We need an outside handle for the top-hinged rear gate of a large utility vehicle, for new vehicles and spares, 40,000 a year. It's one unit with two separate pulls. A wide one for four fingers frees the gate, and a narrow one for two fingers frees the opening rear window. Each works its own latch by cable: at least 11 mm of wire against up to 100 N, with no more than 60 N at the fingers. People will lift the gate by the wide pull, so it must take 350 N at the end of its travel, and the narrow one 120 N. A 30 g slam mustn't trip either latch. Make the recess at least 24 mm deep.

The vehicle is fixed. The styled space is 300 x 111 mm, over a 278 x 91 mm opening in 0.8 mm skin. You have 55 mm behind the show face and 40 mm past its top edge. The 1.5 mm inner plate takes two M6 fixings 260 mm apart and two 4.8 mm screws. Both cables come from above: 1.5 mm wire, 5 mm barrel nipple, 8 mm ferrule with a 12 x 1.8 mm collar, fitted by hand without tools. The number plate lamp sits behind the handle on a 31 x 22.5 mm seat, tilted 55 degrees, and shines out through it. Its lead mustn't rattle. The door cavity is wet and drained, but no water may pass round the handle's edge or into the lamp.

It has to match the bright trim, weigh under 0.55 kg, work from -30 to +80 °C and last 25,000 openings. It's a mid-priced product: no luxury, but it can't feel cheap. We're an ordinary trim and hardware supplier with moulding, casting, pressing, machining, welding and assembly, and we buy in painting, plating, springs, rubber, foam, extrusions, turned and headed parts and standard fasteners.

The designer's answer:

**Where the hinge goes**

Effort and cable travel pull against each other, so I start there. I take 35° as a comfortable swing. A cable fork standing nearly upright from the hinge, at 88° and swinging to 53°, draws 0.567 of its length. For 11 mm it must be at least 19.4 mm long.

The obvious hinge is at the top edge of the pull, inside the recess. That leaves about 35 mm from hinge to fingertips, and 100 N in the cable then costs 100 × 19.4 / 35 = 55 N before any return spring. Only 5 N is left for the return spring and friction together, which is too thin a margin.

So I put the hinge behind the door skin, above the opening. The rod lies 13.5 mm past the flange's edge and the lip is about 65.5 mm from it. I can now afford a 22.5 mm fork, which draws about 12.6 mm, allowing for the wire's slant, and costs 100 × 22.5 / 65.5 = 34 N. The price is that the arms must reach round the flange and the edge of the skin. They become goose-necks, 47.5 mm above the show face at their highest, running in slots of the recess. Both pulls share one 5 mm rod and turn on it independently.

**Where 350 N ends up**

If the cable were the end stop, a 350 N pull would put 350 × 65.5 / 22.5 = 1,020 N into the wire and its seat. Instead, the flat underside of each arm lands on the sill of its slot at 35°. I size for 400 N. The sills bear about 27 mm from the rod, so they share 400 × 65.5 / 27 = 970 N, some 485 N each, and each hub sees about 340 N with the pull square to the swung arm. Corbels widen the sills, and gussets behind the pulls carry the force into the bowl. The gussets' backs are hollowed to clear the fingers.

**What the pulls are made of**

Plated plastic would match the trim and weigh least. But I estimate peaks of about 100 MPa in the casting at 400 N, and 150 MPa if someone pulls at its left end. Plateable plastic yields at roughly half the lower figure. Zinc is strong enough, but the two pulls come to 172 g in aluminium and would be about 425 g in zinc. That takes the handle to about 0.7 kg and makes the slam worse. I choose die-cast A380, which yields near 160 MPa. The gate paddle weighs about 108 g and the glass lever 64 g.

At 40,000 a year, dies with three slides are justified. Two core the arms from their outer sides, one hollows the fork, and the cross holes are then drilled in a jig. The castings are tumbled and plated, both bright to match the trim.

**Staying shut in a slam**

A balance weight is the classic answer. Offsetting 108 g at about 38 mm with a mass 25 mm behind the rod takes 164 g, and nearly 90 g more for the lever. That breaks the weight limit. I use springs alone.

The paddle gets two torsion springs of 1.7 mm wire, ten turns and a bit, on a 9.4 mm mean diameter. With the flex of the legs, each gives about 255 N·mm per radian. Wound 105° at rest, the pair holds about 935 N·mm, or 14 N at the lip, rising to 19 N at full swing. At 30 g the paddle pulls with 0.108 × 294 × 38 = 1,207 N·mm. The excess of 270 N·mm puts 12 N in a cable that may need up to 100 N.

The lever has only about 14 mm between its arms, so it gets one spring of 1.8 mm wire and six and a half turns, wound 55°. It gives 6 N at the lip at rest and about 10 N at full swing, and a 30 g slam puts about 10 N in its cable.

At rest the heels of the arms lie on three rubber bumpers, two for the paddle and one for the lever. These set the pulls flush and quieten their return. The lever's right arm has no heel, which leaves room for the second finger.

**One housing, and how the skin gets into it**

The housing is flange, finger bowl, lamp hood, rod brackets and cable seats in one piece. Cast in aluminium it would add more than 0.2 kg, so I mould it in PC-ABS and chrome it. The bowl's wall is 3 mm, the ribs on the cable block's face are 1.4 mm and the draft is 1°. One slide forms the block's front cells and the gap over the flange, and two form the rod's bores.

The brackets reach over the flange, so the fitter hooks them through the opening and swings the housing in. A 3 mm soft EPDM foam gasket seals the edge. A ledge stops the skin when the foam is squeezed to 1.6 mm, and a ribbed rim centres the housing in the opening. The arm slots stay open, because the cavity behind is drained.

Each cable seat has an 8.2 mm bore with a 7.9 mm mouth for the ferrule, and a cross slot that traps the collar both ways. A slack wire therefore can't push the sheath out.

For the lamp I set a fluted polycarbonate pane in the tilted hood, on its weather side, so a jet or a finger presses it onto its seat. It is bonded all round. A die-cut foam seal behind it receives the lamp. A foam pad and an acetal clip keep the lead quiet.

The M6 fixings are headed steel studs, pressed hot into their bosses after plating so that no steel enters the baths. Their collars take the nuts' clamping force, not the plastic. The rod is headed, tempered and zinc plated, and a bought DIN 6799 clip holds its end.

**Putting it together**

Gasket first, looped over the brackets with its liner on, then the studs, foam pad, pane, lamp seal and harness clip. The bumpers go in from the show side. The arms of both pulls are threaded through their slots, hubs first. A fixture winds the springs and holds coils and hubs in line while the rod is pushed in from the left, and its long point finds the bores. The clip goes on last, then silicone grease and a test of effort, stroke and return.

**Against the brief**

- Wire drawn: met, 12.6 mm at both forks for the 11 mm asked.
- Finger effort: about 53 N on the paddle and 45 N on the lever, at the lip and before friction, with the latch at 100 N. The lever meets the 60 N limit; on the paddle, friction and spring tolerance must still be shown to fit in 7 N.
- Slam at 30 g: not shown yet. By calculation the cables see 12 N and 10 N, and the buyer must confirm that no latch trips that low.
- 350 N on the wide pull: missed at 80 °C, and not shown for the housing at room temperature. PC-ABS yields near 35 MPa at 80 °C, and the corners at the bracket roots go above that. They are rounded to 1.2 mm in the throat, but sharp at the sides. These must be rounded too, and the roots thickened as far as a stress sum at 80 °C, for a pull at the paddle's left end, demands, then proved by a 350 N pull at that heat; thicker roots may leave sink marks in the chrome. This isn't in the model that follows yet, and the housing can't be released for tooling until its roots are put right. 120 N on the narrow pull: sized for 150 N, to be tested after the same stress sum.
- Recess: met, 27 mm at its deepest for 24 mm. There is 85 mm between the paddle's arms for four fingers, narrowing to about 73 mm between the gussets further in, but only 17.5 mm behind the lip, and less at the right where the lip rises. Thick gloves will be tight.
- Space: met, 300 x 111 mm, 47.5 of 55 mm deep, 32.5 of 40 mm past the top edge. The rim, about 275.6 x 90.6 mm, fits the opening.
- Fixings and lamp seat: met, with studs 260 mm apart, two screw bosses and a 31 x 22.5 mm seat at 55°. The studs' threads start 1.5 mm above their collars, so a thinner inner plate would need a washer.
- Cables by hand: no tools needed, but a ferrule may take up to 110 N to snap in once the mouth is plated. To be tested; if too stiff, the mouth must be widened.
- Water: to be tested. The lower run of the flange has no fixing and may lift 0.3 mm, which still leaves the foam squeezed by over a third.
- Rattle: to be tested.
- Bright trim: to be tested on the housing and both pulls. A satin lever would miss the match, so it gets the paddle's bright chrome, which may need a finer polish first.
- Weight: met, about 0.46 of 0.55 kg.
- Life of 25,000 openings and the temperature range: to be tested. The paddle's springs reach 1,500 to 1,600 MPa inside their coils, with little margin, so the wire's grade must be fixed and its fatigue and set at 80 °C worked out.
- Cost: not costed; to be priced before release.

Two more weak spots stay open. The coils can cock on the rod, and at full swing the paddle's right one has nothing to spare against the skin, so the ledge must really be reached. A sleeve on the rod must centre them. And against a frozen latch there is no sill to help: the paddle and the cable seat start to yield locally near 300 N, and near 200 N if the paddle is pulled at its left end. The buyer must say what this case has to bear; above 200 N, both need thickening.

design.py (build123d, millimetres) builds the pieces and their assembly, and ends with product, the parts list, where each made piece names the folder of its shop programs. Its other words: bodies: what moves as one, the first standing still; joins: how the copies of a body hold; joints: a tree, each at 0 in the pose drawn; flexible: thin and springy; stops: copies that meet at the end of a range; springs: their two ends; order: each copy with the way it comes from, and how far; show: about six seconds of the product at work; stands: false if it is held, hung or bolted down; mounted: what a wall, door or bench holds; part_of: the larger machine; yearly: how many are made in a year; spec: the ratings, loads, sizes and flows of such a product; turn: leaves its place by turning.

FILE: design.py
"""Liftgate handle, lying on its show face. A wide and a narrow paddle turn on one rod, and each pulls a Bowden cable."""
from collections import namedtuple
from functools import cache
from math import asin, atan2, cos, degrees, hypot, radians, sin, sqrt, tan

from build123d import *


# A name with four numbers is a rectangle: from and to in x, from and to in y.
WALL, RIB, DRAFT, CORNER, ROOT_R, PLAY = 2.5, 1.4, 1, 1, 0.5, 0.15
SHELL = 3  # wall of the bowl and the hood
TALL = 50  # higher than any piece
SLOPE = tan(radians(DRAFT))

# Pivot
PIVOT_Y, PIVOT_Z = PIVOT = -68, 12.5
ROD_X, ROD_D, ROD_L, ROD_HEAD_D, ROD_HEAD_H = -59, 5, 189.5, 6.5, 1.8
ROD_TIP_D, ROD_TIP_L = 2.5, 2.5  # a long point, which finds the bores and the coils
BORE, HUB_R = 5.3, 5.5
SWING = 35
GROOVE_AT, GROOVE_D, GROOVE_W, ECLIP_D, ECLIP_T, ECLIP_GAP = 185, 4, 0.75, 9, 0.7, 3.3  # DIN 6799 size 4
SILL_Z, SILL_R = 12, 1.2  # the floor of the slots, on which the arms stop
CORBELS, CORBEL_Y = ((-51, -30.5), (46.5, 114.5)), -38.8  # widen the sills; from and to in x

# Flange, rim and gasket
LENGTH, FRONT, BACK, FLANGE = 300, -54.5, 56.5, 3
END_R, WIDEST_Y, FLANGE_R = 450, -38, 17
RIM_END, GASKET_END = 2, 0.5  # so much further in at the ends, where the ledge thus reaches well past the rim's ribs
BEVEL_W, BEVEL_H, EDGE_R, MOUTH_R = 7, 1.2, 1.2, 2  # show face
GASKET_INSET, GASKET_W, FOAM_T = 0.5, 8.5, 3
SQUEEZED, LEDGE = 1.6, 1.1  # the door skin lands on a ledge round the rim when the foam is squeezed by nearly half
RIM_INSET, RIM_W, RIM_Z, RIM_RIB, RIM_RIB_ANGLES = 10.2, 2, 7, 1, (4, 7, 9.5)
RIM_Y = FRONT + RIM_INSET

# Bowl, and what stands on its back
BOWL_FRONT, BOWL_BACK, FRONT_LEAN, BACK_LEAN = -43.8, 45.6, 3, 6
CREST_Y, CREST_Z, ROOF_R, SHOULDER_R, BACK_R = 28, 30, 240, 6, 22
BOWL_LEFT, BOWL_RIGHT, POCKET_Y = -63.5, 125, 11.5
BOWL_END, END_LEAN, END_YAW, END_BLEND = 137.2, 29, 9.5, 5
SLOTS, SLOT_END, SLOT_R, TONGUE_END = ((-47.7, -32.5), (48.5, 65), (69, 84), (96, 112.5)), -8.5, 1.6, -31
# Gussets behind the paddles: from and to in x, then the y of the knee and of the end
GUSSETS = (-52, -48, -18, 24), (-32.2, -29, -31, -8), (44, 48.2, -31.5, 4), (65.2, 68.8, -18, 24), (113, 116, -28, -8)
GUSSET_Z, GUSSET_SAG, GUSSET_R = 4, 4.5, 1  # their backs are hollowed, to clear the fingers
CLIP_PAD, CLIP_PAD_Z = (12, 29.5, -42.5, -30), 23
PLATFORM, PLATFORM_LEG, PLATFORM_Z = (31.5, 62.5, -4.2, 8), (34.5, 46.5, -26, -2.5), 32.5
PLATFORM_HOLES = (34.5, 37.5, -2, 5.5), (42, 52, -0.5, 3.5), (56.5, 59.5, -2, 5.5)
PLATFORM_DEPTH = 4.5  # the holes are blind, so the bowl stays closed
DIMPLE_D, DIMPLE_DEPTH, LEG_DIMPLE, BEAM_DIMPLE = 5, 0.8, (41, -19), (118.5, -32)
BOSSES = ((-50.5, 9), 235, 8.5), ((102.5, 0.5), 15, 8.5)  # centre, direction and length of the tail
BOSS_D, BOSS_HOLE, BOSS_Z, BOSS_DEPTH = 11, 4.2, 38, 10.3  # for the door's ISO 1478 ST4.8 screws
TAIL_W, TAIL_CORE = 8, 4
SPRUE, SPRUE_D, SPINE_H = (-1, 10), 5, 1
SPINE = (-2.4, 0.4, -40, 10), (-8, 6, 8.6, 11.4), (-10.5, 8.5, -30.4, -27.6)
LEG_STOPS, LEG_STOP_Z = ((-7, -4.5, -42, -35), (-2.7, 4.7, -41, -37.5), (6.5, 9, -42, -35)), 25
TONGUE_STOPS = (84.8, 87.3, -42, -37), (90.1, 92.6, -42, -37)  # seat the lever spring's fixed leg

# Window hood, pane and foam
HOOD_X, HOOD_W, HOOD_Y, PLINTH_Z = -88.5, 42.5, -39.5, 12.5
HOOD_TILT, HOOD_FACE = 55, 23
HOOD_FALL = 40
WINDOW_W, WINDOW_H, WINDOW_DROP = 21.5, 14, 1.2  # the opening lies so far under the middle of the hood's face
SEAL_W, SEAL_H, SEAL_R, SEAL_OPENING = 31, 22.5, 3, (24, 17.5)  # the vehicle's plate lamp seats on it
PANE_W, PANE_H, PANE_T = 30, 18, 2
FRAME_T, FRAME_H, TAB_W, TAB_H = 1.1, 2, 0.8, 6
FLUTES, FLUTE_PITCH, FLUTE_R, FLUTE_DEPTH, FLUTE_L = 8, 2.1, 1.5, 0.3, 10.5
PAD_X, PAD_W, PAD_H, PAD_T = -92, 48, 5.5, 2  # keeps the lamp's lead from rattling on the hood

# Pivot lug and cable block
THROAT_Z = 6.7  # clears the squeezed gasket and a door skin of 0.8
LUG, LUG_Z = (-59, SLOTS[0][0] + CREST_Z * SLOPE, -76, -10), 26  # flush with the side of the left slot
LUG_ROOT, LUG_ROOT_R = (-63.5, -34, -49, -40), 4  # it runs on under the arm and backs the sill
NOSE_Y, NOSE_TOP_Y, NOSE_R = -74.5, -70.5, 5
LUG_CELLS = (-56.4, -50.8, -68, -41), (-56.4, -50.8, -39.5, -8)
BLOCK_FRONT, BLOCK_WALL_Y, BLOCK_LOW, BLOCK_Z = -87, -78.5, 11, 35
BLOCK_LEFT, TOWER_LEFT, TOWER_RIGHT, TOWER_Y, TOWER_FOOT = 37, 33.5, 49.3, -54, (-40, 19)
TOWER_TIE = 43.5, 48, -55, -3
SADDLE, SADDLE_R = (-38, 17.5), 6  # the tie dips to the bowl where the right spring's hook swings down
TOWER_CELLS = (38, 47.3, -77.5, -67.7), (37.2, 47.3, -66.3, -55.5), (36.5, 47.3, -53.5, -43.8)
EJECTOR_PADS, EJECTOR_D = ((42.5, -77.5), (42.5, -67), (42.5, -56)), 4.4
BEAM_LEFT, BEAM_Y, BEAM_CELL = 112, -24.5, (114.3, 122.8, -77.5, -67)
BEAM_SIDE_CELL, CELL_FLOOR = (-63, -43.2, 9.5, 32.5), 10.2  # in y and z
BEARER, BEARER_FOOT, ROD_BOSSES = (65, 69, -80, -30), (-37, 20.5), ((32.5, 38), (64.3, 72))
FACE_RIB_X, FACE_RIB_Z, FACE_CELL_DEPTH = 82.5, 25.5, 4.5
# Each seat takes the ferrule of a 5 mm Bowden sheath: its body of 8 snaps through the mouth, and its collar of 12 x 1.8 drops into a slot.
SEAT_Z, SEAT_BORE, SEAT_WALL = 32.5, 8.2, 1.7
SEAT_MOUTH, SEAT_LEAD, SEAT_SLOT_D, SEAT_SLOT_Y = 7.9, 30, 12.4, (-85.3, -83.1)
SEAT_BRACES, BRACE_W = (((52, -80.5), (48.5, -76.5)), ((64, -80.5), (67, -76.5))), 4.4  # across the corners behind the gate's seat

# Studs, ISO metric M6 x 1, for the door's nuts
STUD_X, STUD_Y, STUD_Z = 130, -20.5, 17
STUD_D, STUD_L, STUD_BLANK, STUD_NECK, COLLAR_D, COLLAR_H, POINT = 6, 18, 5.35, 1.5, 9, 1.6, 0.6
KNURL_D = 5.6  # the blank of a DIN 82 RGE 0.8 diamond knurl, whose crests rise to 6, 0.5 over the hole
KNURL_L, STUD_HOLE, WAIST_D, WAIST_Z = 12, 5.5, 4.8, (-7, -5)
SOCKET_D = 16  # room for a 10 mm socket on the right stud's nut
STUD_BOSS, STUD_CELL, STUD_SIDE_CELL = (120.5, 136.5, -26.8, -10), (125.3, 135, -14.5, -11.6), (-124.2, -122, -25, -11.6)

# Paddles. The lever's x sizes count from LEVER_X.
LEVER_X, PADDLE_ARMS, LEVER_ARMS = 90, (-41, 55), (-12.5, 12.5)
PADDLE_SPAN, LEVER_SPAN = (-58.5, 62), (-26.5, 30.5)
PLATE_FRONT, PLATE_LIP, PLATE_T, PLATE_R, LIP_Z = -37.6, -1, 3, 1.4, 7.5
ARM_W, ARM_Z, ARM_R, KNEE_Y, ARM_BACK = 11, 47.5, 2.3, -45.5, -29.5
INSTEP_Y, HEEL_Y, TOE, NECK_R = -18.5, -2.8, 1, 3.3
ARM_WALLS = dict(zip(PADDLE_ARMS + LEVER_ARMS, (2.2, 3.5, 1.5, 1.5)))  # thickest in the arm that pulls the gate's cable
POCKET_R, CORE_REACH = 1.3, 26
ARM_HOLE_Y, ARM_HOLE_D, ARM_HOLE_DEPTH = -35, 5.5, 5
ARM_DIMPLE, ARM_DIMPLE_R = (51.5, 58.5, -43.5, -35.5), 2.5
LEVER_WEB, LEVER_WEB_Z = (*LEVER_ARMS, -30.5, -27.5), 42
PADDLE_WEB, PADDLE_WEB_Z = (*PADDLE_ARMS, -29.5, -6), 4.5  # broad and low, against the twist that a stiff latch puts in the plate
LIP_RAMP, LIP_RAMP_Z = (22, 51), (4.5, 12)  # the lip rises to the arm that pulls the cable; from and to in x and z
FORK_OFFSET, FORK_W, FORK_R, FORK_REACH, FORK_ANGLE, STEM_X, CHEEK_DROP = 3, 12.2, 5.5, 22.5, 88, 1.5, 6
NIPPLE_BORE, CABLE_SLOT = 5.3, 2.4  # for a 5 mm barrel nipple on a 1.5 mm cable
LATCH_PULL = 100  # newtons in a cable to trip its latch

# Springs. The pitch is negative toward -x, turns counts the whole ones, and the preload is in degrees.
Spring = namedtuple("Spring", "wire coil_r pitch turns hook preload")
LEFT_SPRING = Spring(wire=1.7, coil_r=4.7, pitch=2.9, turns=10, hook=5, preload=105)
RIGHT_SPRING = LEFT_SPRING._replace(pitch=-2.5, hook=35)
LEVER_SPRING = Spring(wire=1.8, coil_r=5.6, pitch=-1.85, turns=6, hook=2.5, preload=55)
LEFT_SPRING_X, RIGHT_SPRING_X, LEVER_SPRING_X = -34, 31.5, 95.7
BEND_R, FIXED_LEG = 3.4, 33
SPLAY_AT, SPLAY = 7, 12  # the lever spring's fixed leg is bent aside onto the tongue
HOOK_REACH, HOOK_ANGLE, HOOK_BOSS_R = 32.5, 54, 4.2  # each hook sits in a plain hole of its arm
HOOK_PLAYS = dict(zip(PADDLE_ARMS + LEVER_ARMS, (1, 0.3, 1, 1)))  # close round the long hook, so that its tip stays off the bearer

# Bumpers and harness clip
BUMPER_W, BUMPER_BACK = 12.5, 1.2
CUSHION_L, CUSHION_T = 6, 2.5
DART_Y, DART_W, DART_H, DART_BARB = (1.6, 3.6), 8, 2, 0.75  # the barbed stem; y counts from the slot's end
CLIP_AT, CLIP_W, CLIP_T, CLIP_R = (22, -36.5), 6, 1.6, 3
CLIP_LINE = (3.5, 0.8), (-12.5, 0.8), (-12.5, -7), (-9.5, -10.5), (-11, -13)
PEG, PRONG, PEG_FLOAT, BARB, BARB_L = 4, 0.8, 0.3, 0.5, 2.5


def polar(reach, angle, start=(0, 0)):
    return start[0] + reach * cos(radians(angle)), start[1] + reach * sin(radians(angle))


def tangent(point, above):
    """The direction, in y and z, of the line through point that passes so far above the rod's axis."""
    dy, dz = point[0] - PIVOT_Y, point[1] - PIVOT_Z
    return degrees(atan2(dz, dy) - asin(above / hypot(dy, dz)))


def roof(y, under=0):
    """A point on the bowl's back, or so far under it."""
    return y, CREST_Z - ROOF_R + sqrt((ROOF_R - under) ** 2 - (y - CREST_Y) ** 2)


def throat(y):
    """A point on the underside of the lug and the block."""
    return y, THROAT_Z + (RIM_Y - y) * SLOPE


def nearest(builder, *points):
    return [builder.vertices().sort_by_distance(p)[0] for p in points]


def rect(x0, x1, y0, y1, inset=0, r=CORNER):
    with BuildSketch() as s:
        with Locations(((x0 + x1) / 2, (y0 + y1) / 2)):
            RectangleRounded(abs(x1 - x0) - 2 * inset, abs(y1 - y0) - 2 * inset, r)
    return s.sketch


def outline(*points):
    with BuildSketch() as s:
        Polygon(*points, align=None)
    return s.sketch


def ribs(lines, width):
    with BuildSketch() as s:
        for a, b in lines:
            SlotCenterPoint((Vector(a) + Vector(b)) / 2, b, width)
    return s.sketch


def shaped(plan, side):
    """A drafted body with this plan and this side view."""
    with BuildPart() as p:
        extrude(plan, TALL, taper=DRAFT)
        extrude(Plane.YZ * side, LENGTH, both=True, mode=Mode.INTERSECT)
    return p.part


def sunk(sketch, plane, depth, floor_r=0):
    """A drafted body that narrows as it goes down from plane."""
    with BuildPart() as p:
        extrude(sketch, depth, taper=DRAFT)
        if floor_r:
            fillet(p.edges().group_by(Axis.Z)[-1], floor_r)
        mirror(about=Plane.XY, mode=Mode.REPLACE)
    return plane * p.part


level = Plane.XY.offset
BLOCK_FACE = Plane.XZ.offset(-BLOCK_FRONT)
PLINTH = HOOD_Y + PLINTH_Z * SLOPE, PLINTH_Z
WINDOW = Plane(Location((HOOD_X, *polar(HOOD_FACE / 2 - WINDOW_DROP, HOOD_TILT, PLINTH)), (HOOD_TILT, 0, 0)))
HOLLOW_STEPS = (PLATFORM_LEG, PLATFORM_Z), (CLIP_PAD, CLIP_PAD_Z)
STUD_PLACES = [Location((x, STUD_Y, STUD_Z)) for x in (-STUD_X, STUD_X)]
BUMPER_PLACES = [Location((sum(slot) / 2, SLOT_END, 0)) for slot in SLOTS[:3]]
SEAT_X = PADDLE_ARMS[1] + FORK_OFFSET, LEVER_X + LEVER_ARMS[1] + FORK_OFFSET
HOOK, FORK, CHIN = polar(HOOK_REACH, HOOK_ANGLE, PIVOT), polar(FORK_REACH, FORK_ANGLE, PIVOT), polar(HUB_R, SWING - 90, PIVOT)
HOOK_EYES = {x: polar(play / 2, HOOK_ANGLE - 90, HOOK) for x, play in HOOK_PLAYS.items()}  # the wire bears on the side that it lifts
LANDING = polar(RIM_Y - CORNER - PIVOT_Y, SWING, polar(PIVOT_Z - SILL_Z, SWING - 90, PIVOT))
NECK = tuple(Axis(LANDING, polar(1, SWING)).intersect(Axis((PLATE_FRONT, PLATE_T), polar(1, 90 + DRAFT))))[:2]


def flange_plan(inset=0, shorter=0):
    with BuildSketch() as s:
        add(rect(-LENGTH, LENGTH, FRONT, BACK, inset))
        for side in (-1, 1):
            with Locations((side * (LENGTH / 2 - END_R - shorter), WIDEST_Y)):
                Circle(END_R - inset, mode=Mode.INTERSECT)
        rows = s.vertices().group_by(Axis.Y)
        fillet(rows[0] + rows[-1], FLANGE_R - inset)
    return s.sketch


def flange():
    """The bevelled flange, the ledge that limits the gasket's squeeze, and the ribbed rim that centres it in the door."""
    with BuildPart() as p:
        extrude(flange_plan(), FLANGE)
        show = p.faces().sort_by(Axis.Z)[0]
        chamfer(show.edges(), BEVEL_W, BEVEL_H, reference=show)
        fillet(p.edges().group_by(Axis.Z, tol_digits=3).group(BEVEL_H), EDGE_R)
        extrude(level(FLANGE) * flange_plan(RIM_INSET - LEDGE, GASKET_END), SQUEEZED, taper=DRAFT)
        extrude(level(FLANGE) * flange_plan(RIM_INSET, RIM_END), RIM_Z - FLANGE, taper=DRAFT)
        add(sunk(flange_plan(RIM_INSET + RIM_W, RIM_END), level(RIM_Z), RIM_Z - FLANGE), mode=Mode.SUBTRACT)
        with BuildSketch(level(FLANGE)):
            with Locations([polar(END_R - RIM_INSET, a, (LENGTH / 2 - END_R - RIM_END, WIDEST_Y)) for a in RIM_RIB_ANGLES]):
                SlotOverall(2 * RIM_RIB, RIB)
            mirror(about=Plane.YZ)
        extrude(amount=RIM_Z - FLANGE, taper=DRAFT)
    return p.part


def bowl_side(inset=0):
    with BuildSketch() as s:
        with Locations((BOWL_FRONT + inset, 0)):
            Trapezoid(BOWL_BACK - BOWL_FRONT - 2 * inset, TALL, 90 - FRONT_LEAN, 90 - BACK_LEAN, align=Align.MIN)
        with Locations((CREST_Y, CREST_Z - ROOF_R)):
            Circle(ROOF_R - inset, mode=Mode.INTERSECT)
        fillet(nearest(s, (BOWL_FRONT, CREST_Z)), SHOULDER_R - inset)
        fillet(nearest(s, (BOWL_BACK, CREST_Z)), BACK_R - inset)
    return s.sketch


def bowl(inset=0):
    """The finger recess along the whole length, and the bay of the two paddles."""
    with BuildSketch() as plan:
        add([rect(-LENGTH / 2, LENGTH / 2, POCKET_Y, BACK, inset), rect(BOWL_LEFT, BOWL_RIGHT, FRONT, BOWL_BACK, inset)])
        fillet(nearest(plan, (BOWL_LEFT, POCKET_Y), (BOWL_RIGHT, POCKET_Y)), CORNER + inset)
    with BuildPart() as p:
        extrude(Plane.YZ * bowl_side(inset), LENGTH / 2, both=True)
        for side in (-1, 1):
            end = Plane((side * BOWL_END, 0, 0), z_dir=(-side, -tan(radians(END_YAW)), -tan(radians(END_LEAN)))).offset(inset)
            split(bisect_by=end)
            fillet(p.faces().filter_by(end)[0].edges().sort_by(Axis.Z)[1:], END_BLEND - inset)
        extrude(plan.sketch, TALL, taper=DRAFT, mode=Mode.INTERSECT)
    return p.part


def hood(inset=0):
    """The wedge whose steep face carries the window."""
    peak = polar(HOOD_FACE, HOOD_TILT, PLINTH)
    with BuildSketch() as side:
        Polygon(polar(TALL, -90 - DRAFT, PLINTH), polar(2 * TALL, -HOOD_FALL, peak), peak, PLINTH, align=None)
        if inset:
            offset(amount=-inset)
    return shaped(rect(HOOD_X - HOOD_W / 2, HOOD_X + HOOD_W / 2, FRONT, BACK, inset), side.sketch)


def window_plan(grow=0, r=CORNER):
    return rect(-WINDOW_W / 2, WINDOW_W / 2, -WINDOW_H / 2, WINDOW_H / 2, -grow, r)


def nut_room(grow=0):
    with BuildSketch() as s:
        with Locations((STUD_X, STUD_Y)):
            Circle(SOCKET_D / 2 + grow)
    return sunk(s.sketch, level(BLOCK_Z), BLOCK_Z - STUD_Z + grow)


def gusset(x0, x1, knee, end):
    """A rib with a rounded back, which ties a sill and its bracket to the bowl"""
    with BuildSketch() as side:
        with BuildLine():
            Polyline((end, CREST_Z), (FRONT, CREST_Z), (FRONT, GUSSET_Z), (knee, GUSSET_Z))
            SagittaArc((knee, GUSSET_Z), (end, CREST_Z), GUSSET_SAG)
        make_face()
    with BuildPart() as p:
        add(sunk(rect(x0, x1, BLOCK_FRONT, BACK), level(CREST_Z), CREST_Z))
        extrude(Plane.YZ * side.sketch, LENGTH, both=True, mode=Mode.INTERSECT)
        fillet(p.edges().filter_by(GeomType.LINE, reverse=True), GUSSET_R)
    return p.part


def corbel(x0, x1):
    """The bowl's front wall thickens toward a sill"""
    full = CORBEL_Y, SILL_Z - WALL
    side = outline((BOWL_FRONT, 0), (BOWL_FRONT + WALL, 0), full, polar(CREST_Z, 90 - DRAFT, full), (BOWL_FRONT, CREST_Z))
    with BuildPart() as p:
        extrude(Plane.YZ.offset(x0) * side, x1 - x0)
    return p.part


@cache
def hollows():
    """The recesses of the show face"""
    with BuildPart() as p:
        add([bowl(SHELL), hood(SHELL)])
        for step, top in (*HOLLOW_STEPS, ((GUSSETS[-1][1] - WALL, BOWL_RIGHT - CORNER, TOWER_FOOT[0] - WALL, BEAM_Y), BLOCK_Z)):
            extrude(rect(*step, WALL), top - SHELL, taper=DRAFT)
        add([nut_room(WALL), *(gusset(*sizes) for sizes in GUSSETS), *(corbel(*span) for span in CORBELS)], mode=Mode.SUBTRACT)
    return p.part


def lug_side():
    with BuildSketch() as s:
        Polygon(throat(NOSE_Y), throat(RIM_Y), (RIM_Y + ROOT_R, FLANGE), (0, FLANGE), (0, LUG_Z), (NOSE_TOP_Y, LUG_Z), align=None)
        fillet(nearest(s, throat(NOSE_Y)), NOSE_R)
        fillet(nearest(s, (NOSE_TOP_Y, LUG_Z), throat(RIM_Y)), EDGE_R)
    return s.sketch


def block_side(*top):
    """The block's underside, closed over these points from back to front."""
    with BuildSketch() as s:
        Polygon((BLOCK_FRONT, BLOCK_LOW), throat(NOSE_Y), throat(RIM_Y), (RIM_Y + ROOT_R, FLANGE), (top[0][0], FLANGE), *top,
                (BLOCK_FRONT, top[-1][1]), align=None)
        fillet(nearest(s, throat(RIM_Y)), EDGE_R)
    return s.sketch


def rod_boss_side():
    """The sleeve round the rod, carried down to the underside."""
    r = BORE / 2 + WALL
    with BuildSketch() as s:
        Polygon(throat(PIVOT_Y - HUB_R), throat(PIVOT_Y + HUB_R), (PIVOT_Y + r, PIVOT_Z + r), (PIVOT_Y - r, PIVOT_Z + r), align=None)
        fillet(s.vertices().group_by(Axis.Y)[-1], r - CORNER)
    return s.sketch


def seats(width):
    with BuildSketch() as s:
        with Locations([(x, SEAT_Z + TALL / 2) for x in SEAT_X]):
            SlotCenterToCenter(TALL, width, rotation=90)
    return s.sketch


def seat_bores():
    with BuildPart() as p:
        with BuildSketch(BLOCK_FACE):
            with Locations([(x, SEAT_Z) for x in SEAT_X]):
                Circle(SEAT_BORE / 2)
        extrude(amount=BLOCK_FRONT - BLOCK_WALL_Y)
    return p.part

def seat_openings():
    """The slot that traps a ferrule's collar both ways, and the flared mouth whose lips close over its body."""
    lip = SEAT_MOUTH / 2, sqrt(SEAT_BORE**2 - SEAT_MOUTH**2) / 2
    with BuildSketch() as mouth:
        Polygon((0, 0), lip, polar(WALL, 90 - SEAT_LEAD, lip), (0, SEAT_BORE), align=None)
        mirror(about=Plane.YZ)
    with BuildPart() as p:
        extrude(BLOCK_FACE * seats(SEAT_SLOT_D), BLOCK_FRONT - BLOCK_WALL_Y)
        add(sunk(rect(BLOCK_LEFT, BOWL_RIGHT, *SEAT_SLOT_Y), level(BLOCK_Z), SEAT_SLOT_D), mode=Mode.INTERSECT)
        for x in SEAT_X:
            extrude(BLOCK_FACE * Pos(x, SEAT_Z) * mouth.sketch, BLOCK_WALL_Y - BLOCK_FRONT, dir=(0, 1, 0))
    return p.part

def tie_side():
    with BuildSketch() as s:
        add(block_side((0, PLATFORM_Z), (PLATFORM_LEG[2], PLATFORM_Z), SADDLE, (TOWER_Y + WALL, PLATFORM_Z)))
        fillet(nearest(s, SADDLE), SADDLE_R)
    return s.sketch


@cache
def face_cells():
    """The cells between the ribs of the block's face."""
    left, right = BLOCK_LEFT + BLOCK_Z * SLOPE, BOWL_RIGHT - BLOCK_Z * SLOPE
    lines = [((x, BLOCK_LOW), (x, BLOCK_Z)) for x in (*SEAT_X, FACE_RIB_X)] + [[(x, FACE_RIB_Z) for x in SEAT_X]]
    lines += [((left, BLOCK_LOW), (SEAT_X[0], SEAT_Z - RIB)), ((right, BLOCK_LOW), (SEAT_X[1], SEAT_Z + RIB))]
    with BuildSketch() as s:
        add(rect(left, right, BLOCK_LOW, BLOCK_Z, RIB))
        add([ribs(lines, RIB), seats(SEAT_SLOT_D + 2 * SEAT_WALL)], mode=Mode.SUBTRACT)
        offset(amount=-ROOT_R)
        offset(amount=ROOT_R)
    return sunk(s.sketch, BLOCK_FACE, FACE_CELL_DEPTH)


def side_cell():
    return sunk(rect(*BEAM_SIDE_CELL), Plane.YZ.offset(BOWL_RIGHT), BOWL_RIGHT - BEAM_LEFT - WALL, ROOT_R)


def brackets():
    """The lug and the cable block, which reach over the flange and carry the rod."""
    ahead = BLOCK_FRONT - WALL
    tower = outline((BLOCK_LEFT, ahead), (BOWL_RIGHT, ahead), (BOWL_RIGHT, BLOCK_WALL_Y), (TOWER_RIGHT, BLOCK_WALL_Y),
                    (TOWER_RIGHT, TOWER_FOOT[0]), (TOWER_LEFT, TOWER_FOOT[0]))
    with BuildPart() as cells:
        add([sunk(rect(*cell), level(BLOCK_Z), BLOCK_Z - CELL_FLOOR) for cell in (*TOWER_CELLS, BEAM_CELL)])
        add([sunk(rect(*cell), level(LUG_Z), LUG_Z - CELL_FLOOR) for cell in LUG_CELLS])
        with BuildSketch():
            with Locations(*EJECTOR_PADS):
                Circle(EJECTOR_D / 2)
        extrude(amount=BLOCK_Z, taper=DRAFT, mode=Mode.SUBTRACT)
        extrude(Plane.YZ * rod_boss_side(), LENGTH, both=True, mode=Mode.SUBTRACT)
    with BuildPart() as p:
        add(shaped(rect(*LUG), lug_side()))
        add(shaped(rect(*LUG_ROOT, r=LUG_ROOT_R), block_side((0, CELL_FLOOR))))
        add(shaped(tower, block_side(TOWER_FOOT, (TOWER_Y, BLOCK_Z))))
        add(shaped(rect(BEAM_LEFT, BOWL_RIGHT, ahead, BEAM_Y), block_side((0, BLOCK_Z))))
        add([shaped(plan, block_side(BEARER_FOOT, (BLOCK_WALL_Y, BLOCK_Z))) for plan in (rect(*BEARER), ribs(SEAT_BRACES, BRACE_W))])
        add([shaped(rect(*span, BLOCK_FRONT, FRONT), rod_boss_side()) for span in ROD_BOSSES])
        add([cells.part, face_cells(), side_cell(), seat_bores(), seat_openings()], mode=Mode.SUBTRACT)
        add(shaped(rect(*TOWER_TIE), tie_side()))
        with Locations(Plane.YZ * Pos(*PIVOT)):
            Cylinder(BORE / 2, LENGTH, mode=Mode.SUBTRACT)
    return p.part


def make_housing():
    dart_hole = sunk(rect(-DART_W / 2 - ROOT_R, DART_W / 2 + ROOT_R, *DART_Y, r=ROOT_R), level(roof(SLOT_END + CUSHION_L)[1]), 2 * SHELL)
    with BuildPart() as p:
        add([flange(), bowl(), hood()])

        # A slot for each arm; the lever's two are joined behind a tongue. They are not sealed: water drains inside the door.
        slots = [(*slot, FRONT, SLOT_END) for slot in SLOTS] + [(SLOTS[2][0], SLOTS[3][1], TONGUE_END, SLOT_END)]
        add([sunk(rect(*slot, r=SLOT_R), level(CREST_Z), CREST_Z - SILL_Z, SILL_R) for slot in slots], mode=Mode.SUBTRACT)

        # Brackets, pads, ribs and bosses
        add(brackets())
        plinth = PAD_X - PAD_W / 2, BOWL_LEFT + WALL, HOOD_Y, HOOD_Y + SHELL
        for step, top in (*HOLLOW_STEPS, (PLATFORM, PLATFORM_Z), (plinth, PLINTH_Z), *((stop, LEG_STOP_Z) for stop in LEG_STOPS + TONGUE_STOPS)):
            extrude(rect(*step), top, taper=DRAFT)
        fillet(p.edges().sort_by_distance((BOWL_LEFT, HOOD_Y + SHELL / 2, PLINTH_Z))[0], WALL)
        add([shaped(rect(*rib), bowl_side(-SPINE_H)) for rib in SPINE])
        with BuildSketch():
            for centre, angle, tail in BOSSES:
                with Locations(Location(centre, angle)):
                    Circle(BOSS_D / 2)
                    RectangleRounded(tail + TAIL_W / 2, TAIL_W, CORNER, align=(Align.MIN, Align.CENTER))
            with Locations(SPRUE):
                Circle(SPRUE_D / 2)
        extrude(amount=BOSS_Z, taper=DRAFT)
        with BuildSketch():
            add(rect(*STUD_BOSS))
            mirror(about=Plane.YZ)
        extrude(amount=STUD_Z, taper=DRAFT)
        add(nut_room(), mode=Mode.SUBTRACT)

        # The recesses, with a rounded mouth where the hand goes in
        add(hollows(), mode=Mode.SUBTRACT)
        fillet(p.faces().sort_by(Axis.Z)[0].inner_wires().sort_by(SortBy.LENGTH)[-1].edges(), MOUTH_R)

        # Cores of the bosses
        with BuildSketch(mode=Mode.PRIVATE) as cores:
            for centre, angle, tail in BOSSES:
                with Locations(centre):
                    Circle(BOSS_HOLE / 2)
                SlotCenterPoint(polar((tail + BOSS_HOLE + WALL) / 2, angle, centre), polar(tail, angle, centre), TAIL_CORE)
        add(sunk(cores.sketch, level(BOSS_Z), BOSS_DEPTH), mode=Mode.SUBTRACT)
        with BuildSketch(mode=Mode.PRIVATE) as cores:
            add(rect(*STUD_CELL))
            mirror(about=Plane.YZ)
            add(rect(*STUD_SIDE_CELL))
        add(sunk(cores.sketch, level(STUD_Z), STUD_Z - FLANGE), mode=Mode.SUBTRACT)

        # Holes; those for the bumpers' stems are closed all round
        with Locations(STUD_PLACES):
            Hole(STUD_HOLE / 2, STUD_Z - FLANGE)
        with Locations((*LEG_DIMPLE, PLATFORM_Z), (*BEAM_DIMPLE, BLOCK_Z)):
            Hole(DIMPLE_D / 2, DIMPLE_DEPTH)
        with Locations((*CLIP_AT, CLIP_PAD_Z)):
            Box(CLIP_W + 2 * PLAY, PEG, 2 * SHELL, mode=Mode.SUBTRACT)
        with Locations(BUMPER_PLACES):
            add(dart_hole, mode=Mode.SUBTRACT)
        add([sunk(rect(*hole), level(PLATFORM_Z), PLATFORM_DEPTH) for hole in PLATFORM_HOLES], mode=Mode.SUBTRACT)
        extrude(WINDOW * window_plan(), -SHELL, mode=Mode.SUBTRACT)
    return p.part


@cache
def arm_side(x=0, sole=PLATE_T):
    """A goose-neck from hub to plate. Its underside lands flat on the sill at full swing; at rest its heel lies on the bumper.
    The lever's right arm has no heel, which leaves room for two fingers."""
    knee, nape = (KNEE_Y, ARM_Z), (ARM_BACK, ARM_Z)
    brow = polar(HUB_R, tangent(knee, HUB_R) + 90, PIVOT)
    back = [roof(y, SHELL + CUSHION_T) for y in ([INSTEP_Y] if x == LEVER_ARMS[1] else [HEEL_Y, INSTEP_Y])]
    with BuildSketch() as s:
        with BuildLine():
            Polyline(CHIN, LANDING, NECK, (PLATE_FRONT, sole), (back[0][0] + TOE, sole), *back, nape, knee, brow)
            ThreePointArc(brow, polar(HUB_R, 180, PIVOT), CHIN)
        make_face()
        fillet(nearest(s, *back), ARM_R)
        fillet(nearest(s, NECK, nape, knee), NECK_R)
    return s.sketch


def strip(x, width):
    return rect(x - width / 2, x + width / 2, BLOCK_FRONT, BACK)


def arm_bores(x):
    """Centre and diameter of what is drilled through the arm at x: for the spring's hook, the rod and the cable's nipple."""
    wire = (LEVER_SPRING if x in LEVER_ARMS else LEFT_SPRING).wire
    return [(HOOK_EYES[x], wire + HOOK_PLAYS[x]), (PIVOT, BORE)] + ([(FORK, NIPPLE_BORE)] if x > 0 else [])


def circles(bores, grow=0):
    with BuildSketch() as s:
        for centre, d in bores:
            with Locations(centre):
                Circle(d / 2 + grow)
    return s.sketch


def arm_cores(x):
    """The pockets of the arm at x, and tapered leads for its larger bores, all from its outer side"""
    wall = ARM_WALLS[x]
    with BuildSketch() as pockets:
        add(arm_side(x, PLATE_T - wall))
        offset(amount=-wall)
        SlotCenterPoint(LANDING, HOOK_EYES[x], wall, mode=Mode.SUBTRACT)
        add(circles(arm_bores(x), wall), mode=Mode.SUBTRACT)
        if x in LEVER_ARMS:
            add(rect(ARM_HOLE_Y - ARM_HOLE_D / 2, 0, ARM_Z - ARM_HOLE_DEPTH, TALL, -wall), mode=Mode.SUBTRACT)
        offset(amount=-POCKET_R)
        offset(amount=POCKET_R)
    mouth, floor = Plane.YZ.offset(abs(x) + CORE_REACH), wall + ARM_Z * SLOPE
    with BuildPart() as p:
        add(sunk(pockets.sketch, mouth, CORE_REACH + ARM_W / 2 - floor, ROOT_R))
        add(sunk(circles(arm_bores(x)[1:]), mouth, CORE_REACH + ARM_W))
        if x < 0:
            mirror(about=Plane.YZ, mode=Mode.REPLACE)
    return p.part


def fork_relief(x):
    """The room under the inner cheek of the fork at x."""
    mouth = rect(x - FORK_W, x + STEM_X, PIVOT_Z + WALL, FORK[1] - CHEEK_DROP, r=ROOT_R)
    return sunk(mouth, Plane.XZ.offset(-BLOCK_WALL_Y), FRONT - BLOCK_WALL_Y)


def fork(x, entry):
    """Two cheeks for the cable's nipple. The wire is laid in through a slit in the cheek on the entry side."""
    foot, top = tuple((a + b) / 2 for a, b in zip(CHIN, LANDING)), level(FORK[1] + FORK_R + CORNER)
    with BuildSketch() as side:
        SlotCenterPoint(polar(FORK_REACH / 2, FORK_ANGLE, PIVOT), FORK, 2 * FORK_R)
        Polygon(CHIN, foot, (foot[0] - ROOT_R, FORK[1] + ROOT_R), polar(FORK_R / 2, FORK_ANGLE, FORK), PIVOT, align=None)
    slot = rect(x - CABLE_SLOT / 2, x + CABLE_SLOT / 2, BLOCK_FRONT, FORK[0] + CABLE_SLOT - ROOT_R, r=ROOT_R)
    slit = rect(x, x + entry * FORK_W, FORK[0] - CABLE_SLOT / 2, FORK[0] + CABLE_SLOT / 2, r=ROOT_R)
    with BuildPart() as p:
        add(shaped(strip(x, FORK_W), side.sketch))
        add([fork_relief(x), sunk(slot, top, FORK_R + CHEEK_DROP + 2 * CORNER), sunk(slit, top, FORK_R)], mode=Mode.SUBTRACT)
    return p.part


def paddle(span, arms, web, web_z, entry):
    """A plate with two arms, a web between them, a finger lip and a cable fork, before it is cored."""
    plate = sunk(rect(*span, PLATE_FRONT, PLATE_LIP, r=PLATE_R), level(PLATE_T), PLATE_T, EDGE_R)
    with BuildPart() as grip:
        add(plate)
        extrude(level(PLATE_T) * rect(*web), web_z - PLATE_T, taper=DRAFT)
        fillet(grip.faces().filter_by(Plane.XY).sort_by(Axis.Z)[1].inner_wires()[0].edges(), ROOT_R)
        extrude(level(PLATE_T) * rect(*span, PLATE_LIP - PLATE_T, PLATE_LIP, r=PLATE_R), LIP_Z - PLATE_T, taper=DRAFT)
        fillet(grip.edges(Select.LAST).group_by(Axis.Z)[-1], EDGE_R)
    with BuildPart() as p:
        add([plate, *(shaped(strip(x, ARM_W), arm_side(x)) for x in arms)])
        roots = p.faces().filter_by(Plane.XY).sort_by(Axis.Z)[1].edges().filter_by_position(Axis.Y, PLATE_FRONT + PLAY, PLATE_LIP - PLAY)
        fillet(roots.filter_by_position(Axis.X, span[0] + WALL, span[1] - WALL), ROOT_R)
        add([grip.part, fork(arms[1] + FORK_OFFSET, entry)])
    return p.part


def gate_casting():
    with BuildPart() as ramp:
        extrude(rect(*PADDLE_SPAN, PLATE_LIP - PLATE_T, PLATE_LIP), TALL, taper=DRAFT)
        extrude(Plane.XZ * outline(*zip(LIP_RAMP, LIP_RAMP_Z), *((x, WALL) for x in LIP_RAMP[::-1])), TALL, both=True, mode=Mode.INTERSECT)
        fillet(ramp.edges().sort_by(SortBy.LENGTH)[-2:], CORNER)
    with BuildPart() as p:
        add([paddle(PADDLE_SPAN, PADDLE_ARMS, PADDLE_WEB, PADDLE_WEB_Z, entry=1), ramp.part])
        add(shaped(strip(PADDLE_ARMS[1], ARM_W), circles([(HOOK, 2 * HOOK_BOSS_R)])))
        add([arm_cores(x) for x in PADDLE_ARMS], mode=Mode.SUBTRACT)
        add(sunk(rect(*ARM_DIMPLE, r=ARM_DIMPLE_R), level(ARM_Z), DIMPLE_DEPTH, ROOT_R), mode=Mode.SUBTRACT)
    return p.part


def lever_casting():
    with BuildPart() as p:
        add(paddle(LEVER_SPAN, LEVER_ARMS, LEVER_WEB, LEVER_WEB_Z, entry=-1))
        add([arm_cores(x) for x in LEVER_ARMS], mode=Mode.SUBTRACT)
        add(sunk(circles([((x, ARM_HOLE_Y), ARM_HOLE_D) for x in LEVER_ARMS]), level(ARM_Z), ARM_HOLE_DEPTH, ROOT_R), mode=Mode.SUBTRACT)
    return p.part


def drilled(casting, arms):
    with BuildPart() as p:
        add(casting)
        for x in arms:
            extrude(Plane.YZ.offset(x) * circles(arm_bores(x)), ARM_W, both=True, mode=Mode.SUBTRACT)
    return p.part


def make_gate_paddle():
    return drilled(gate_casting(), PADDLE_ARMS)


def make_glass_lever():
    return drilled(lever_casting(), LEVER_ARMS)


SHOULDER = tuple(bowl_side().edges().filter_by(GeomType.CIRCLE).sort_by(Axis.X)[0].arc_center)


def spring_ways(spring):
    """The directions of both legs, and the turns between them.
    The hooked leg leaves the top of the coil; the fixed leg leaves the bottom and lies on the bowl's shoulder."""
    hooked, fixed = tangent(HOOK, spring.coil_r), tangent(SHOULDER, -(spring.coil_r + SHOULDER_R + spring.wire / 2))
    return hooked, fixed, spring.turns + (180 + fixed - hooked) / 360


def spring_legs(spring):
    """The corners of the wire: from the hook's tip to the coil, and from the coil to the fixed leg's tip."""
    hooked, fixed, turns = spring_ways(spring)
    elbow, way = Vector(0, *polar(HOOK_REACH, HOOK_ANGLE)), Vector(0, *polar(1, fixed))
    hook = Vector(-1 if spring.pitch > 0 else 1, 0, 0) * (BEND_R + spring.hook)
    out = Vector(spring.pitch * turns, *polar(spring.coil_r, fixed - 90))
    leg = [out, out + way * FIXED_LEG]
    if spring == LEVER_SPRING:
        leg = [out, out + way * SPLAY_AT, leg[1] + ((FIXED_LEG - SPLAY_AT) * tan(radians(SPLAY)), 0, 0)]
    return [elbow + hook, elbow, Vector(0, *polar(spring.coil_r, hooked + 90))], leg


def torsion_spring(spring):
    hooked, fixed = spring_legs(spring)
    with BuildPart() as p:
        with BuildLine():
            FilletPolyline(*hooked, radius=BEND_R)
            coil = Helix(abs(spring.pitch), abs(fixed[0].X), spring.coil_r, lefthand=spring.pitch < 0, mode=Mode.PRIVATE)
            add(Plane((0, 0, 0), hooked[-1], (spring.pitch, 0, 0)) * coil)
            if spring == LEVER_SPRING:
                FilletPolyline(*fixed, radius=BEND_R)
            else:
                Line(*fixed)
        with BuildSketch(Plane(hooked[0], z_dir=(1, 0, 0))):
            Circle(spring.wire / 2)
        sweep()
    return p.part


def make_left_spring():
    return torsion_spring(LEFT_SPRING)


def make_right_spring():
    return torsion_spring(RIGHT_SPRING)


def make_lever_spring():
    return torsion_spring(LEVER_SPRING)


def ring(root_d):
    """What a rolled groove takes away."""
    with BuildSketch() as s:
        Circle(root_d)
        Circle(root_d / 2, mode=Mode.SUBTRACT)
    return s.sketch


def make_pivot_rod():
    with BuildPart() as p:
        Cylinder(ROD_HEAD_D / 2, ROD_HEAD_H, align=(Align.CENTER, Align.CENTER, Align.MAX))
        fillet(p.edges().sort_by(Axis.Z)[0], CORNER)
        Cylinder(ROD_D / 2, ROD_L - ROD_TIP_L, align=(Align.CENTER, Align.CENTER, Align.MIN))
        with Locations((0, 0, ROD_L - ROD_TIP_L / 2)):
            Cone(ROD_D / 2, ROD_TIP_D / 2, ROD_TIP_L)
        extrude(level(GROOVE_AT) * ring(GROOVE_D), GROOVE_W, mode=Mode.SUBTRACT)
    return p.part


def make_e_clip():
    """Without its inner lobes"""
    with BuildPart() as p:
        with BuildSketch():
            Circle(ECLIP_D / 2)
            Circle(GROOVE_D / 2, mode=Mode.SUBTRACT)
            Rectangle(ECLIP_D, ECLIP_GAP, align=(Align.MIN, Align.CENTER), mode=Mode.SUBTRACT)
        extrude(amount=ECLIP_T)
    return p.part

def make_stud():
    """Knurled shank with a waist, collar, neck and thread. The nut clamps the door's plate on the collar, not on plastic."""
    with BuildPart() as p:
        for d, z0, z1 in ((KNURL_D, -KNURL_L, 0), (COLLAR_D, 0, COLLAR_H), (STUD_BLANK, 0, STUD_L), (STUD_D, COLLAR_H + STUD_NECK, STUD_L)):
            with BuildSketch(level(z0)):
                Circle(d / 2)
            extrude(amount=z1 - z0)
        extrude(level(WAIST_Z[0]) * ring(WAIST_D), WAIST_Z[1] - WAIST_Z[0], mode=Mode.SUBTRACT)
        rims = p.edges().sort_by(Axis.Z)
        chamfer([rims[0], rims[-1]], POINT)
    return p.part


def make_gasket():
    with BuildPart() as p:
        with BuildSketch():
            add(flange_plan(GASKET_INSET))
            add(flange_plan(GASKET_INSET + GASKET_W, GASKET_END), mode=Mode.SUBTRACT)
        extrude(amount=FOAM_T)
    return p.part


def make_window_seal():
    with BuildPart() as p:
        with BuildSketch():
            RectangleRounded(SEAL_W, SEAL_H, SEAL_R)
            RectangleRounded(*SEAL_OPENING, CORNER, mode=Mode.SUBTRACT)
        extrude(amount=FOAM_T)
    return p.part


def make_foam_pad():
    with BuildPart() as p:
        with BuildSketch():
            RectangleRounded(PAD_W, PAD_H, ROOT_R)
        extrude(amount=PAD_T)
    return p.part


def make_window_pane():
    """A fluted lens. It lies on the hood's weather side, so a push from outside seats it; its frame centres it. z = 0 is that seat."""
    with BuildSketch() as frame:
        add(window_plan(-PLAY))
        add(window_plan(-PLAY - FRAME_T, ROOT_R), mode=Mode.SUBTRACT)
        with GridLocations(WINDOW_W - 2 * (PLAY + FRAME_T), 0, 2, 1):
            RectangleRounded(2 * TAB_W, TAB_H, ROOT_R)
    with BuildPart() as p:
        add(sunk(rect(-PANE_W / 2, PANE_W / 2, -PANE_H / 2, PANE_H / 2), Plane.XY, PANE_T))
        with Locations((0, 0, FLUTE_R - FLUTE_DEPTH)), GridLocations(FLUTE_PITCH, 0, FLUTES, 1):
            Cylinder(FLUTE_R, FLUTE_L, rotation=(90, 0, 0), mode=Mode.SUBTRACT)
        extrude(frame.sketch, FRAME_H, taper=DRAFT)
    return p.part


def make_bumper():
    """A cushion under the end of a slot, which turns up over its edge. The barbed stem is pushed through the bowl's wall."""
    def section(*points):
        """Each point: so far behind the slot's end, and so far under the bowl's back."""
        return Plane.YZ * outline(*((y, roof(SLOT_END + y, under)[1]) for y, under in points))

    (front, back), sole = DART_Y, SHELL + CUSHION_T
    cushion = section((-BUMPER_BACK, 0), (-BUMPER_BACK, sole), (CUSHION_L, sole), (CUSHION_L, SHELL), (-PLAY, SHELL), (-PLAY, 0))
    stem = section((front, 0), (front, SHELL + CORNER), (back, SHELL + CORNER), (back, 0), (back + DART_BARB, 0), (back + DART_BARB, -ROOT_R),
                   (back - ROOT_R, -DART_H), (front + ROOT_R, -DART_H), (front - DART_BARB, -ROOT_R), (front - DART_BARB, 0))
    with BuildPart() as p:
        extrude(cushion, BUMPER_W / 2, both=True)
        fillet(p.edges().filter_by(Axis.X).sort_by(Axis.Z)[:2], CORNER)
        extrude(stem, DART_W / 2, both=True)
    return p.part


def make_harness_clip():
    """A springy finger on a split peg; it holds a lead of the vehicle against the bowl."""
    edge, catch = PEG / 2, -SHELL - PEG_FLOAT
    tip = catch - BARB_L
    with BuildSketch() as prongs:
        Polygon((edge - PRONG, 0), (edge - PRONG - tip * SLOPE, tip), (edge - PLAY, tip),
                (edge + BARB, catch - BARB), (edge + BARB, catch), (edge, catch), (edge, 0), align=None)
        mirror(about=Plane.YZ)
    with BuildPart() as p:
        with BuildSketch(Plane.YZ):
            add(prongs.sketch)
            with BuildLine():
                FilletPolyline(*CLIP_LINE, radius=CLIP_R)
                offset(amount=CLIP_T / 2)
            make_face()
        extrude(amount=CLIP_W / 2, both=True)
    return p.part


if __name__ == "__main__":
    stud, bumper = make_stud(), make_bumper()
    assembly = Compound(children=[
        Location() * make_housing(),  # Housing-1
        Location() * make_gate_paddle(),  # Gate paddle-1
        Location((LEVER_X, 0, 0)) * make_glass_lever(),  # Glass lever-1
        Location((ROD_X, *PIVOT), (0, 90, 0)) * make_pivot_rod(),  # Pivot rod-1
        Location((ROD_X + GROOVE_AT, *PIVOT), (0, 90, 0)) * make_e_clip(),  # E-clip-1
        Location((LEFT_SPRING_X, *PIVOT)) * make_left_spring(),  # Left spring-1
        Location((RIGHT_SPRING_X, *PIVOT)) * make_right_spring(),  # Right spring-1
        Location((LEVER_SPRING_X, *PIVOT)) * make_lever_spring(),  # Lever spring-1
        *[place * stud for place in STUD_PLACES],  # Stud
        *[place * bumper for place in BUMPER_PLACES],  # Bumper
        Location((0, 0, FLANGE)) * make_gasket(),  # Gasket-1
        WINDOW.location * Pos(0, WINDOW_DROP) * make_window_seal(),  # Window seal-1
        WINDOW.offset(-SHELL).location * make_window_pane(),  # Window pane-1
        Location((PAD_X, *polar(PAD_H / 2 + ROOT_R, -90 - DRAFT, PLINTH)), (90 - DRAFT, 0, 0)) * make_foam_pad(),  # Foam pad-1
        Location((*CLIP_AT, CLIP_PAD_Z)) * make_harness_clip(),  # Harness clip-1
    ])

product = {
    "name": "Liftgate handle with glass release",
    "yearly": 40000,
    "pieces": {
        "Housing": {"folder": "housing", "material": "PC-ABS", "finish": "chrome"},
        # Light alloy, so that the springs hold the paddles shut in a slam without a balance weight
        "Gate paddle": {"folder": "gate_paddle", "material": "aluminium A380", "finish": "chrome"},
        "Glass lever": {"folder": "glass_lever", "material": "aluminium A380", "finish": "chrome"},
        "Pivot rod": {"folder": "pivot_rod", "material": "bolt steel 23MnB4", "finish": "zinc steel"},
        "E-clip": {"bought": "DIN6799 4", "finish": "zinc steel"},
        "Left spring": {"folder": "left_spring", "material": "spring steel", "finish": "zinc steel", "flexible": True},
        "Right spring": {"folder": "right_spring", "material": "spring steel", "finish": "zinc steel", "flexible": True},
        "Lever spring": {"folder": "lever_spring", "material": "spring steel", "finish": "bronze", "flexible": True},
        "Stud": {"folder": "stud", "material": "cold-heading steel C10C", "finish": "zinc steel",
                 "threads": [{"male": True, "d": STUD_D, "pitch": 1, "from": [0, 0, COLLAR_H + STUD_NECK], "to": [0, 0, STUD_L]}]},
        "Bumper": {"folder": "bumper", "material": "rubber EPDM", "finish": "black rubber"},
        # All foam is soft EPDM sealing foam (10 kPa at half its thickness), drawn at its free thickness
        "Gasket": {"folder": "gasket", "material": "foam", "finish": "black foam"},
        "Window seal": {"folder": "window_seal", "material": "foam", "finish": "dark grey foam"},
        "Window pane": {"folder": "window_pane", "material": "PC", "finish": "clear"},  # a UV-stabilised grade
        "Foam pad": {"folder": "foam_pad", "material": "foam", "finish": "black foam"},
        "Harness clip": {"folder": "harness_clip", "material": "acetal (POM)", "finish": "white plastic"},
    },
    "bodies": {"housing": ["Housing-1"], "paddle": ["Gate paddle-1"], "lever": ["Glass lever-1"]},
    "joins": [
        *[[f"Stud-{k}", "Housing-1", "press"] for k in (1, 2)],  # set hot after plating: the melt fills knurl and waist
        *[[copy, "Housing-1", "glue"] for copy in ("Gasket-1", "Window seal-1", "Foam pad-1")],  # self-adhesive
        ["Window pane-1", "Housing-1", "glue"],  # polyurethane sealant all round its lap
        *[[copy, "Housing-1", "snap"] for copy in ("Harness clip-1", "Bumper-1", "Bumper-2", "Bumper-3")],
    ],
    "joints": [
        {"name": "gate", "type": "hinge", "on": "housing", "moves": "paddle", "at": [0, *PIVOT], "axis": [-1, 0, 0], "range": [0, SWING]},
        {"name": "glass", "type": "hinge", "on": "housing", "moves": "lever", "at": [LEVER_X, *PIVOT], "axis": [-1, 0, 0], "range": [0, SWING]},
    ],
    "stops": [
        *[{"joint": "gate", "at": 0, "between": ["Gate paddle-1", copy]} for copy in ("Bumper-1", "Bumper-2")],
        {"joint": "gate", "at": SWING, "between": ["Gate paddle-1", "Housing-1"]},
        {"joint": "glass", "at": 0, "between": ["Glass lever-1", "Bumper-3"]},
        {"joint": "glass", "at": SWING, "between": ["Glass lever-1", "Housing-1"]},
    ],
    "springs": [
        {"copy": copy, "from": ["housing", spring_legs(spring)[1][-1] + (x, *PIVOT)], "to": [body, spring_legs(spring)[0][0] + (x, *PIVOT)]}
        for copy, body, x, spring in (("Left spring-1", "paddle", LEFT_SPRING_X, LEFT_SPRING),
                                      ("Right spring-1", "paddle", RIGHT_SPRING_X, RIGHT_SPRING),
                                      ("Lever spring-1", "lever", LEVER_SPRING_X, LEVER_SPRING))
    ],
    "order": [
        {"put": ["Housing-1"]},
        # The gasket is looped aslant over block and lug, drawn into their throat and laid down; only then is its liner pulled out
        {"put": ["Gasket-1"], "turn": {"at": [0, -50.5, 4.5], "axis": [1, 0, 0], "angle": 22}, "path": [[0, -43, 0], [0, 0, 45]]},
        {"put": ["Stud-1", "Stud-2"], "from": [0, 0, 1], "travel": 35},
        {"put": ["Foam pad-1"], "from": [0, 0, 1], "travel": 35},
        {"put": ["Window pane-1"], "path": [WINDOW.z_dir * -(FRAME_H + PLAY), [0, 0, -30]]},
        {"put": ["Window seal-1"], "from": WINDOW.z_dir, "travel": 30},
        {"put": ["Harness clip-1"], "from": [0, 0, 1], "travel": 30},
        {"put": ["Bumper-1", "Bumper-2", "Bumper-3"], "from": [0, 0, -1], "travel": 35},
        *[{"put": [copy], "turn": {"at": [0, -50.6, 9.5], "axis": [-1, 0, 0], "angle": 86}, "path": [[0, 26, -20], [0, 0, -35]]}
          for copy in ("Gate paddle-1", "Glass lever-1")],
        # A fixture winds each spring by its preload and holds coils and hubs in line until the rod is through
        {"put": ["Right spring-1"], "path": [[-21, 0, 0], [0, -30, 30]]},
        {"put": ["Left spring-1"], "path": [[6.5, 0, 0], [0, -30, 30]]},
        {"put": ["Lever spring-1"], "from": [0, 0, 1], "travel": 50},  # its hooked leg is sprung aside until it meets its hole
        {"put": ["Pivot rod-1"], "from": [-1, 0, 0], "travel": ROD_L + 10},
        {"put": ["E-clip-1"], "from": [0, 0, 1], "travel": 35},
    ],
    "show": [{"move": {joint: angle}, "seconds": seconds} for joint in ("gate", "glass") for angle, seconds in ((SWING, 2), (0, 1))],
    "stands": False,
    "mounted": ["Housing-1"],  # by the vehicle's two nuts on the studs and two screws in the bosses
    "part_of": "liftgate of a utility vehicle",
    "spec": {
        "size": [LENGTH, None, None],
        "mates": [["Stud-1", "M6"], ["Stud-2", "M6"]],
        # The output is the vehicle's cable, which each fork draws 12.6 mm; the glass lever takes two fingers
        "work": [{"drive": joint, "by": "hand", "out": joint, "travel": SWING, "newtons": LATCH_PULL * FORK_REACH} for joint in ("gate", "glass")],
        "loads": [{"joint": "gate", "newtons": 400}, {"joint": "glass", "newtons": 150}],
    },
}
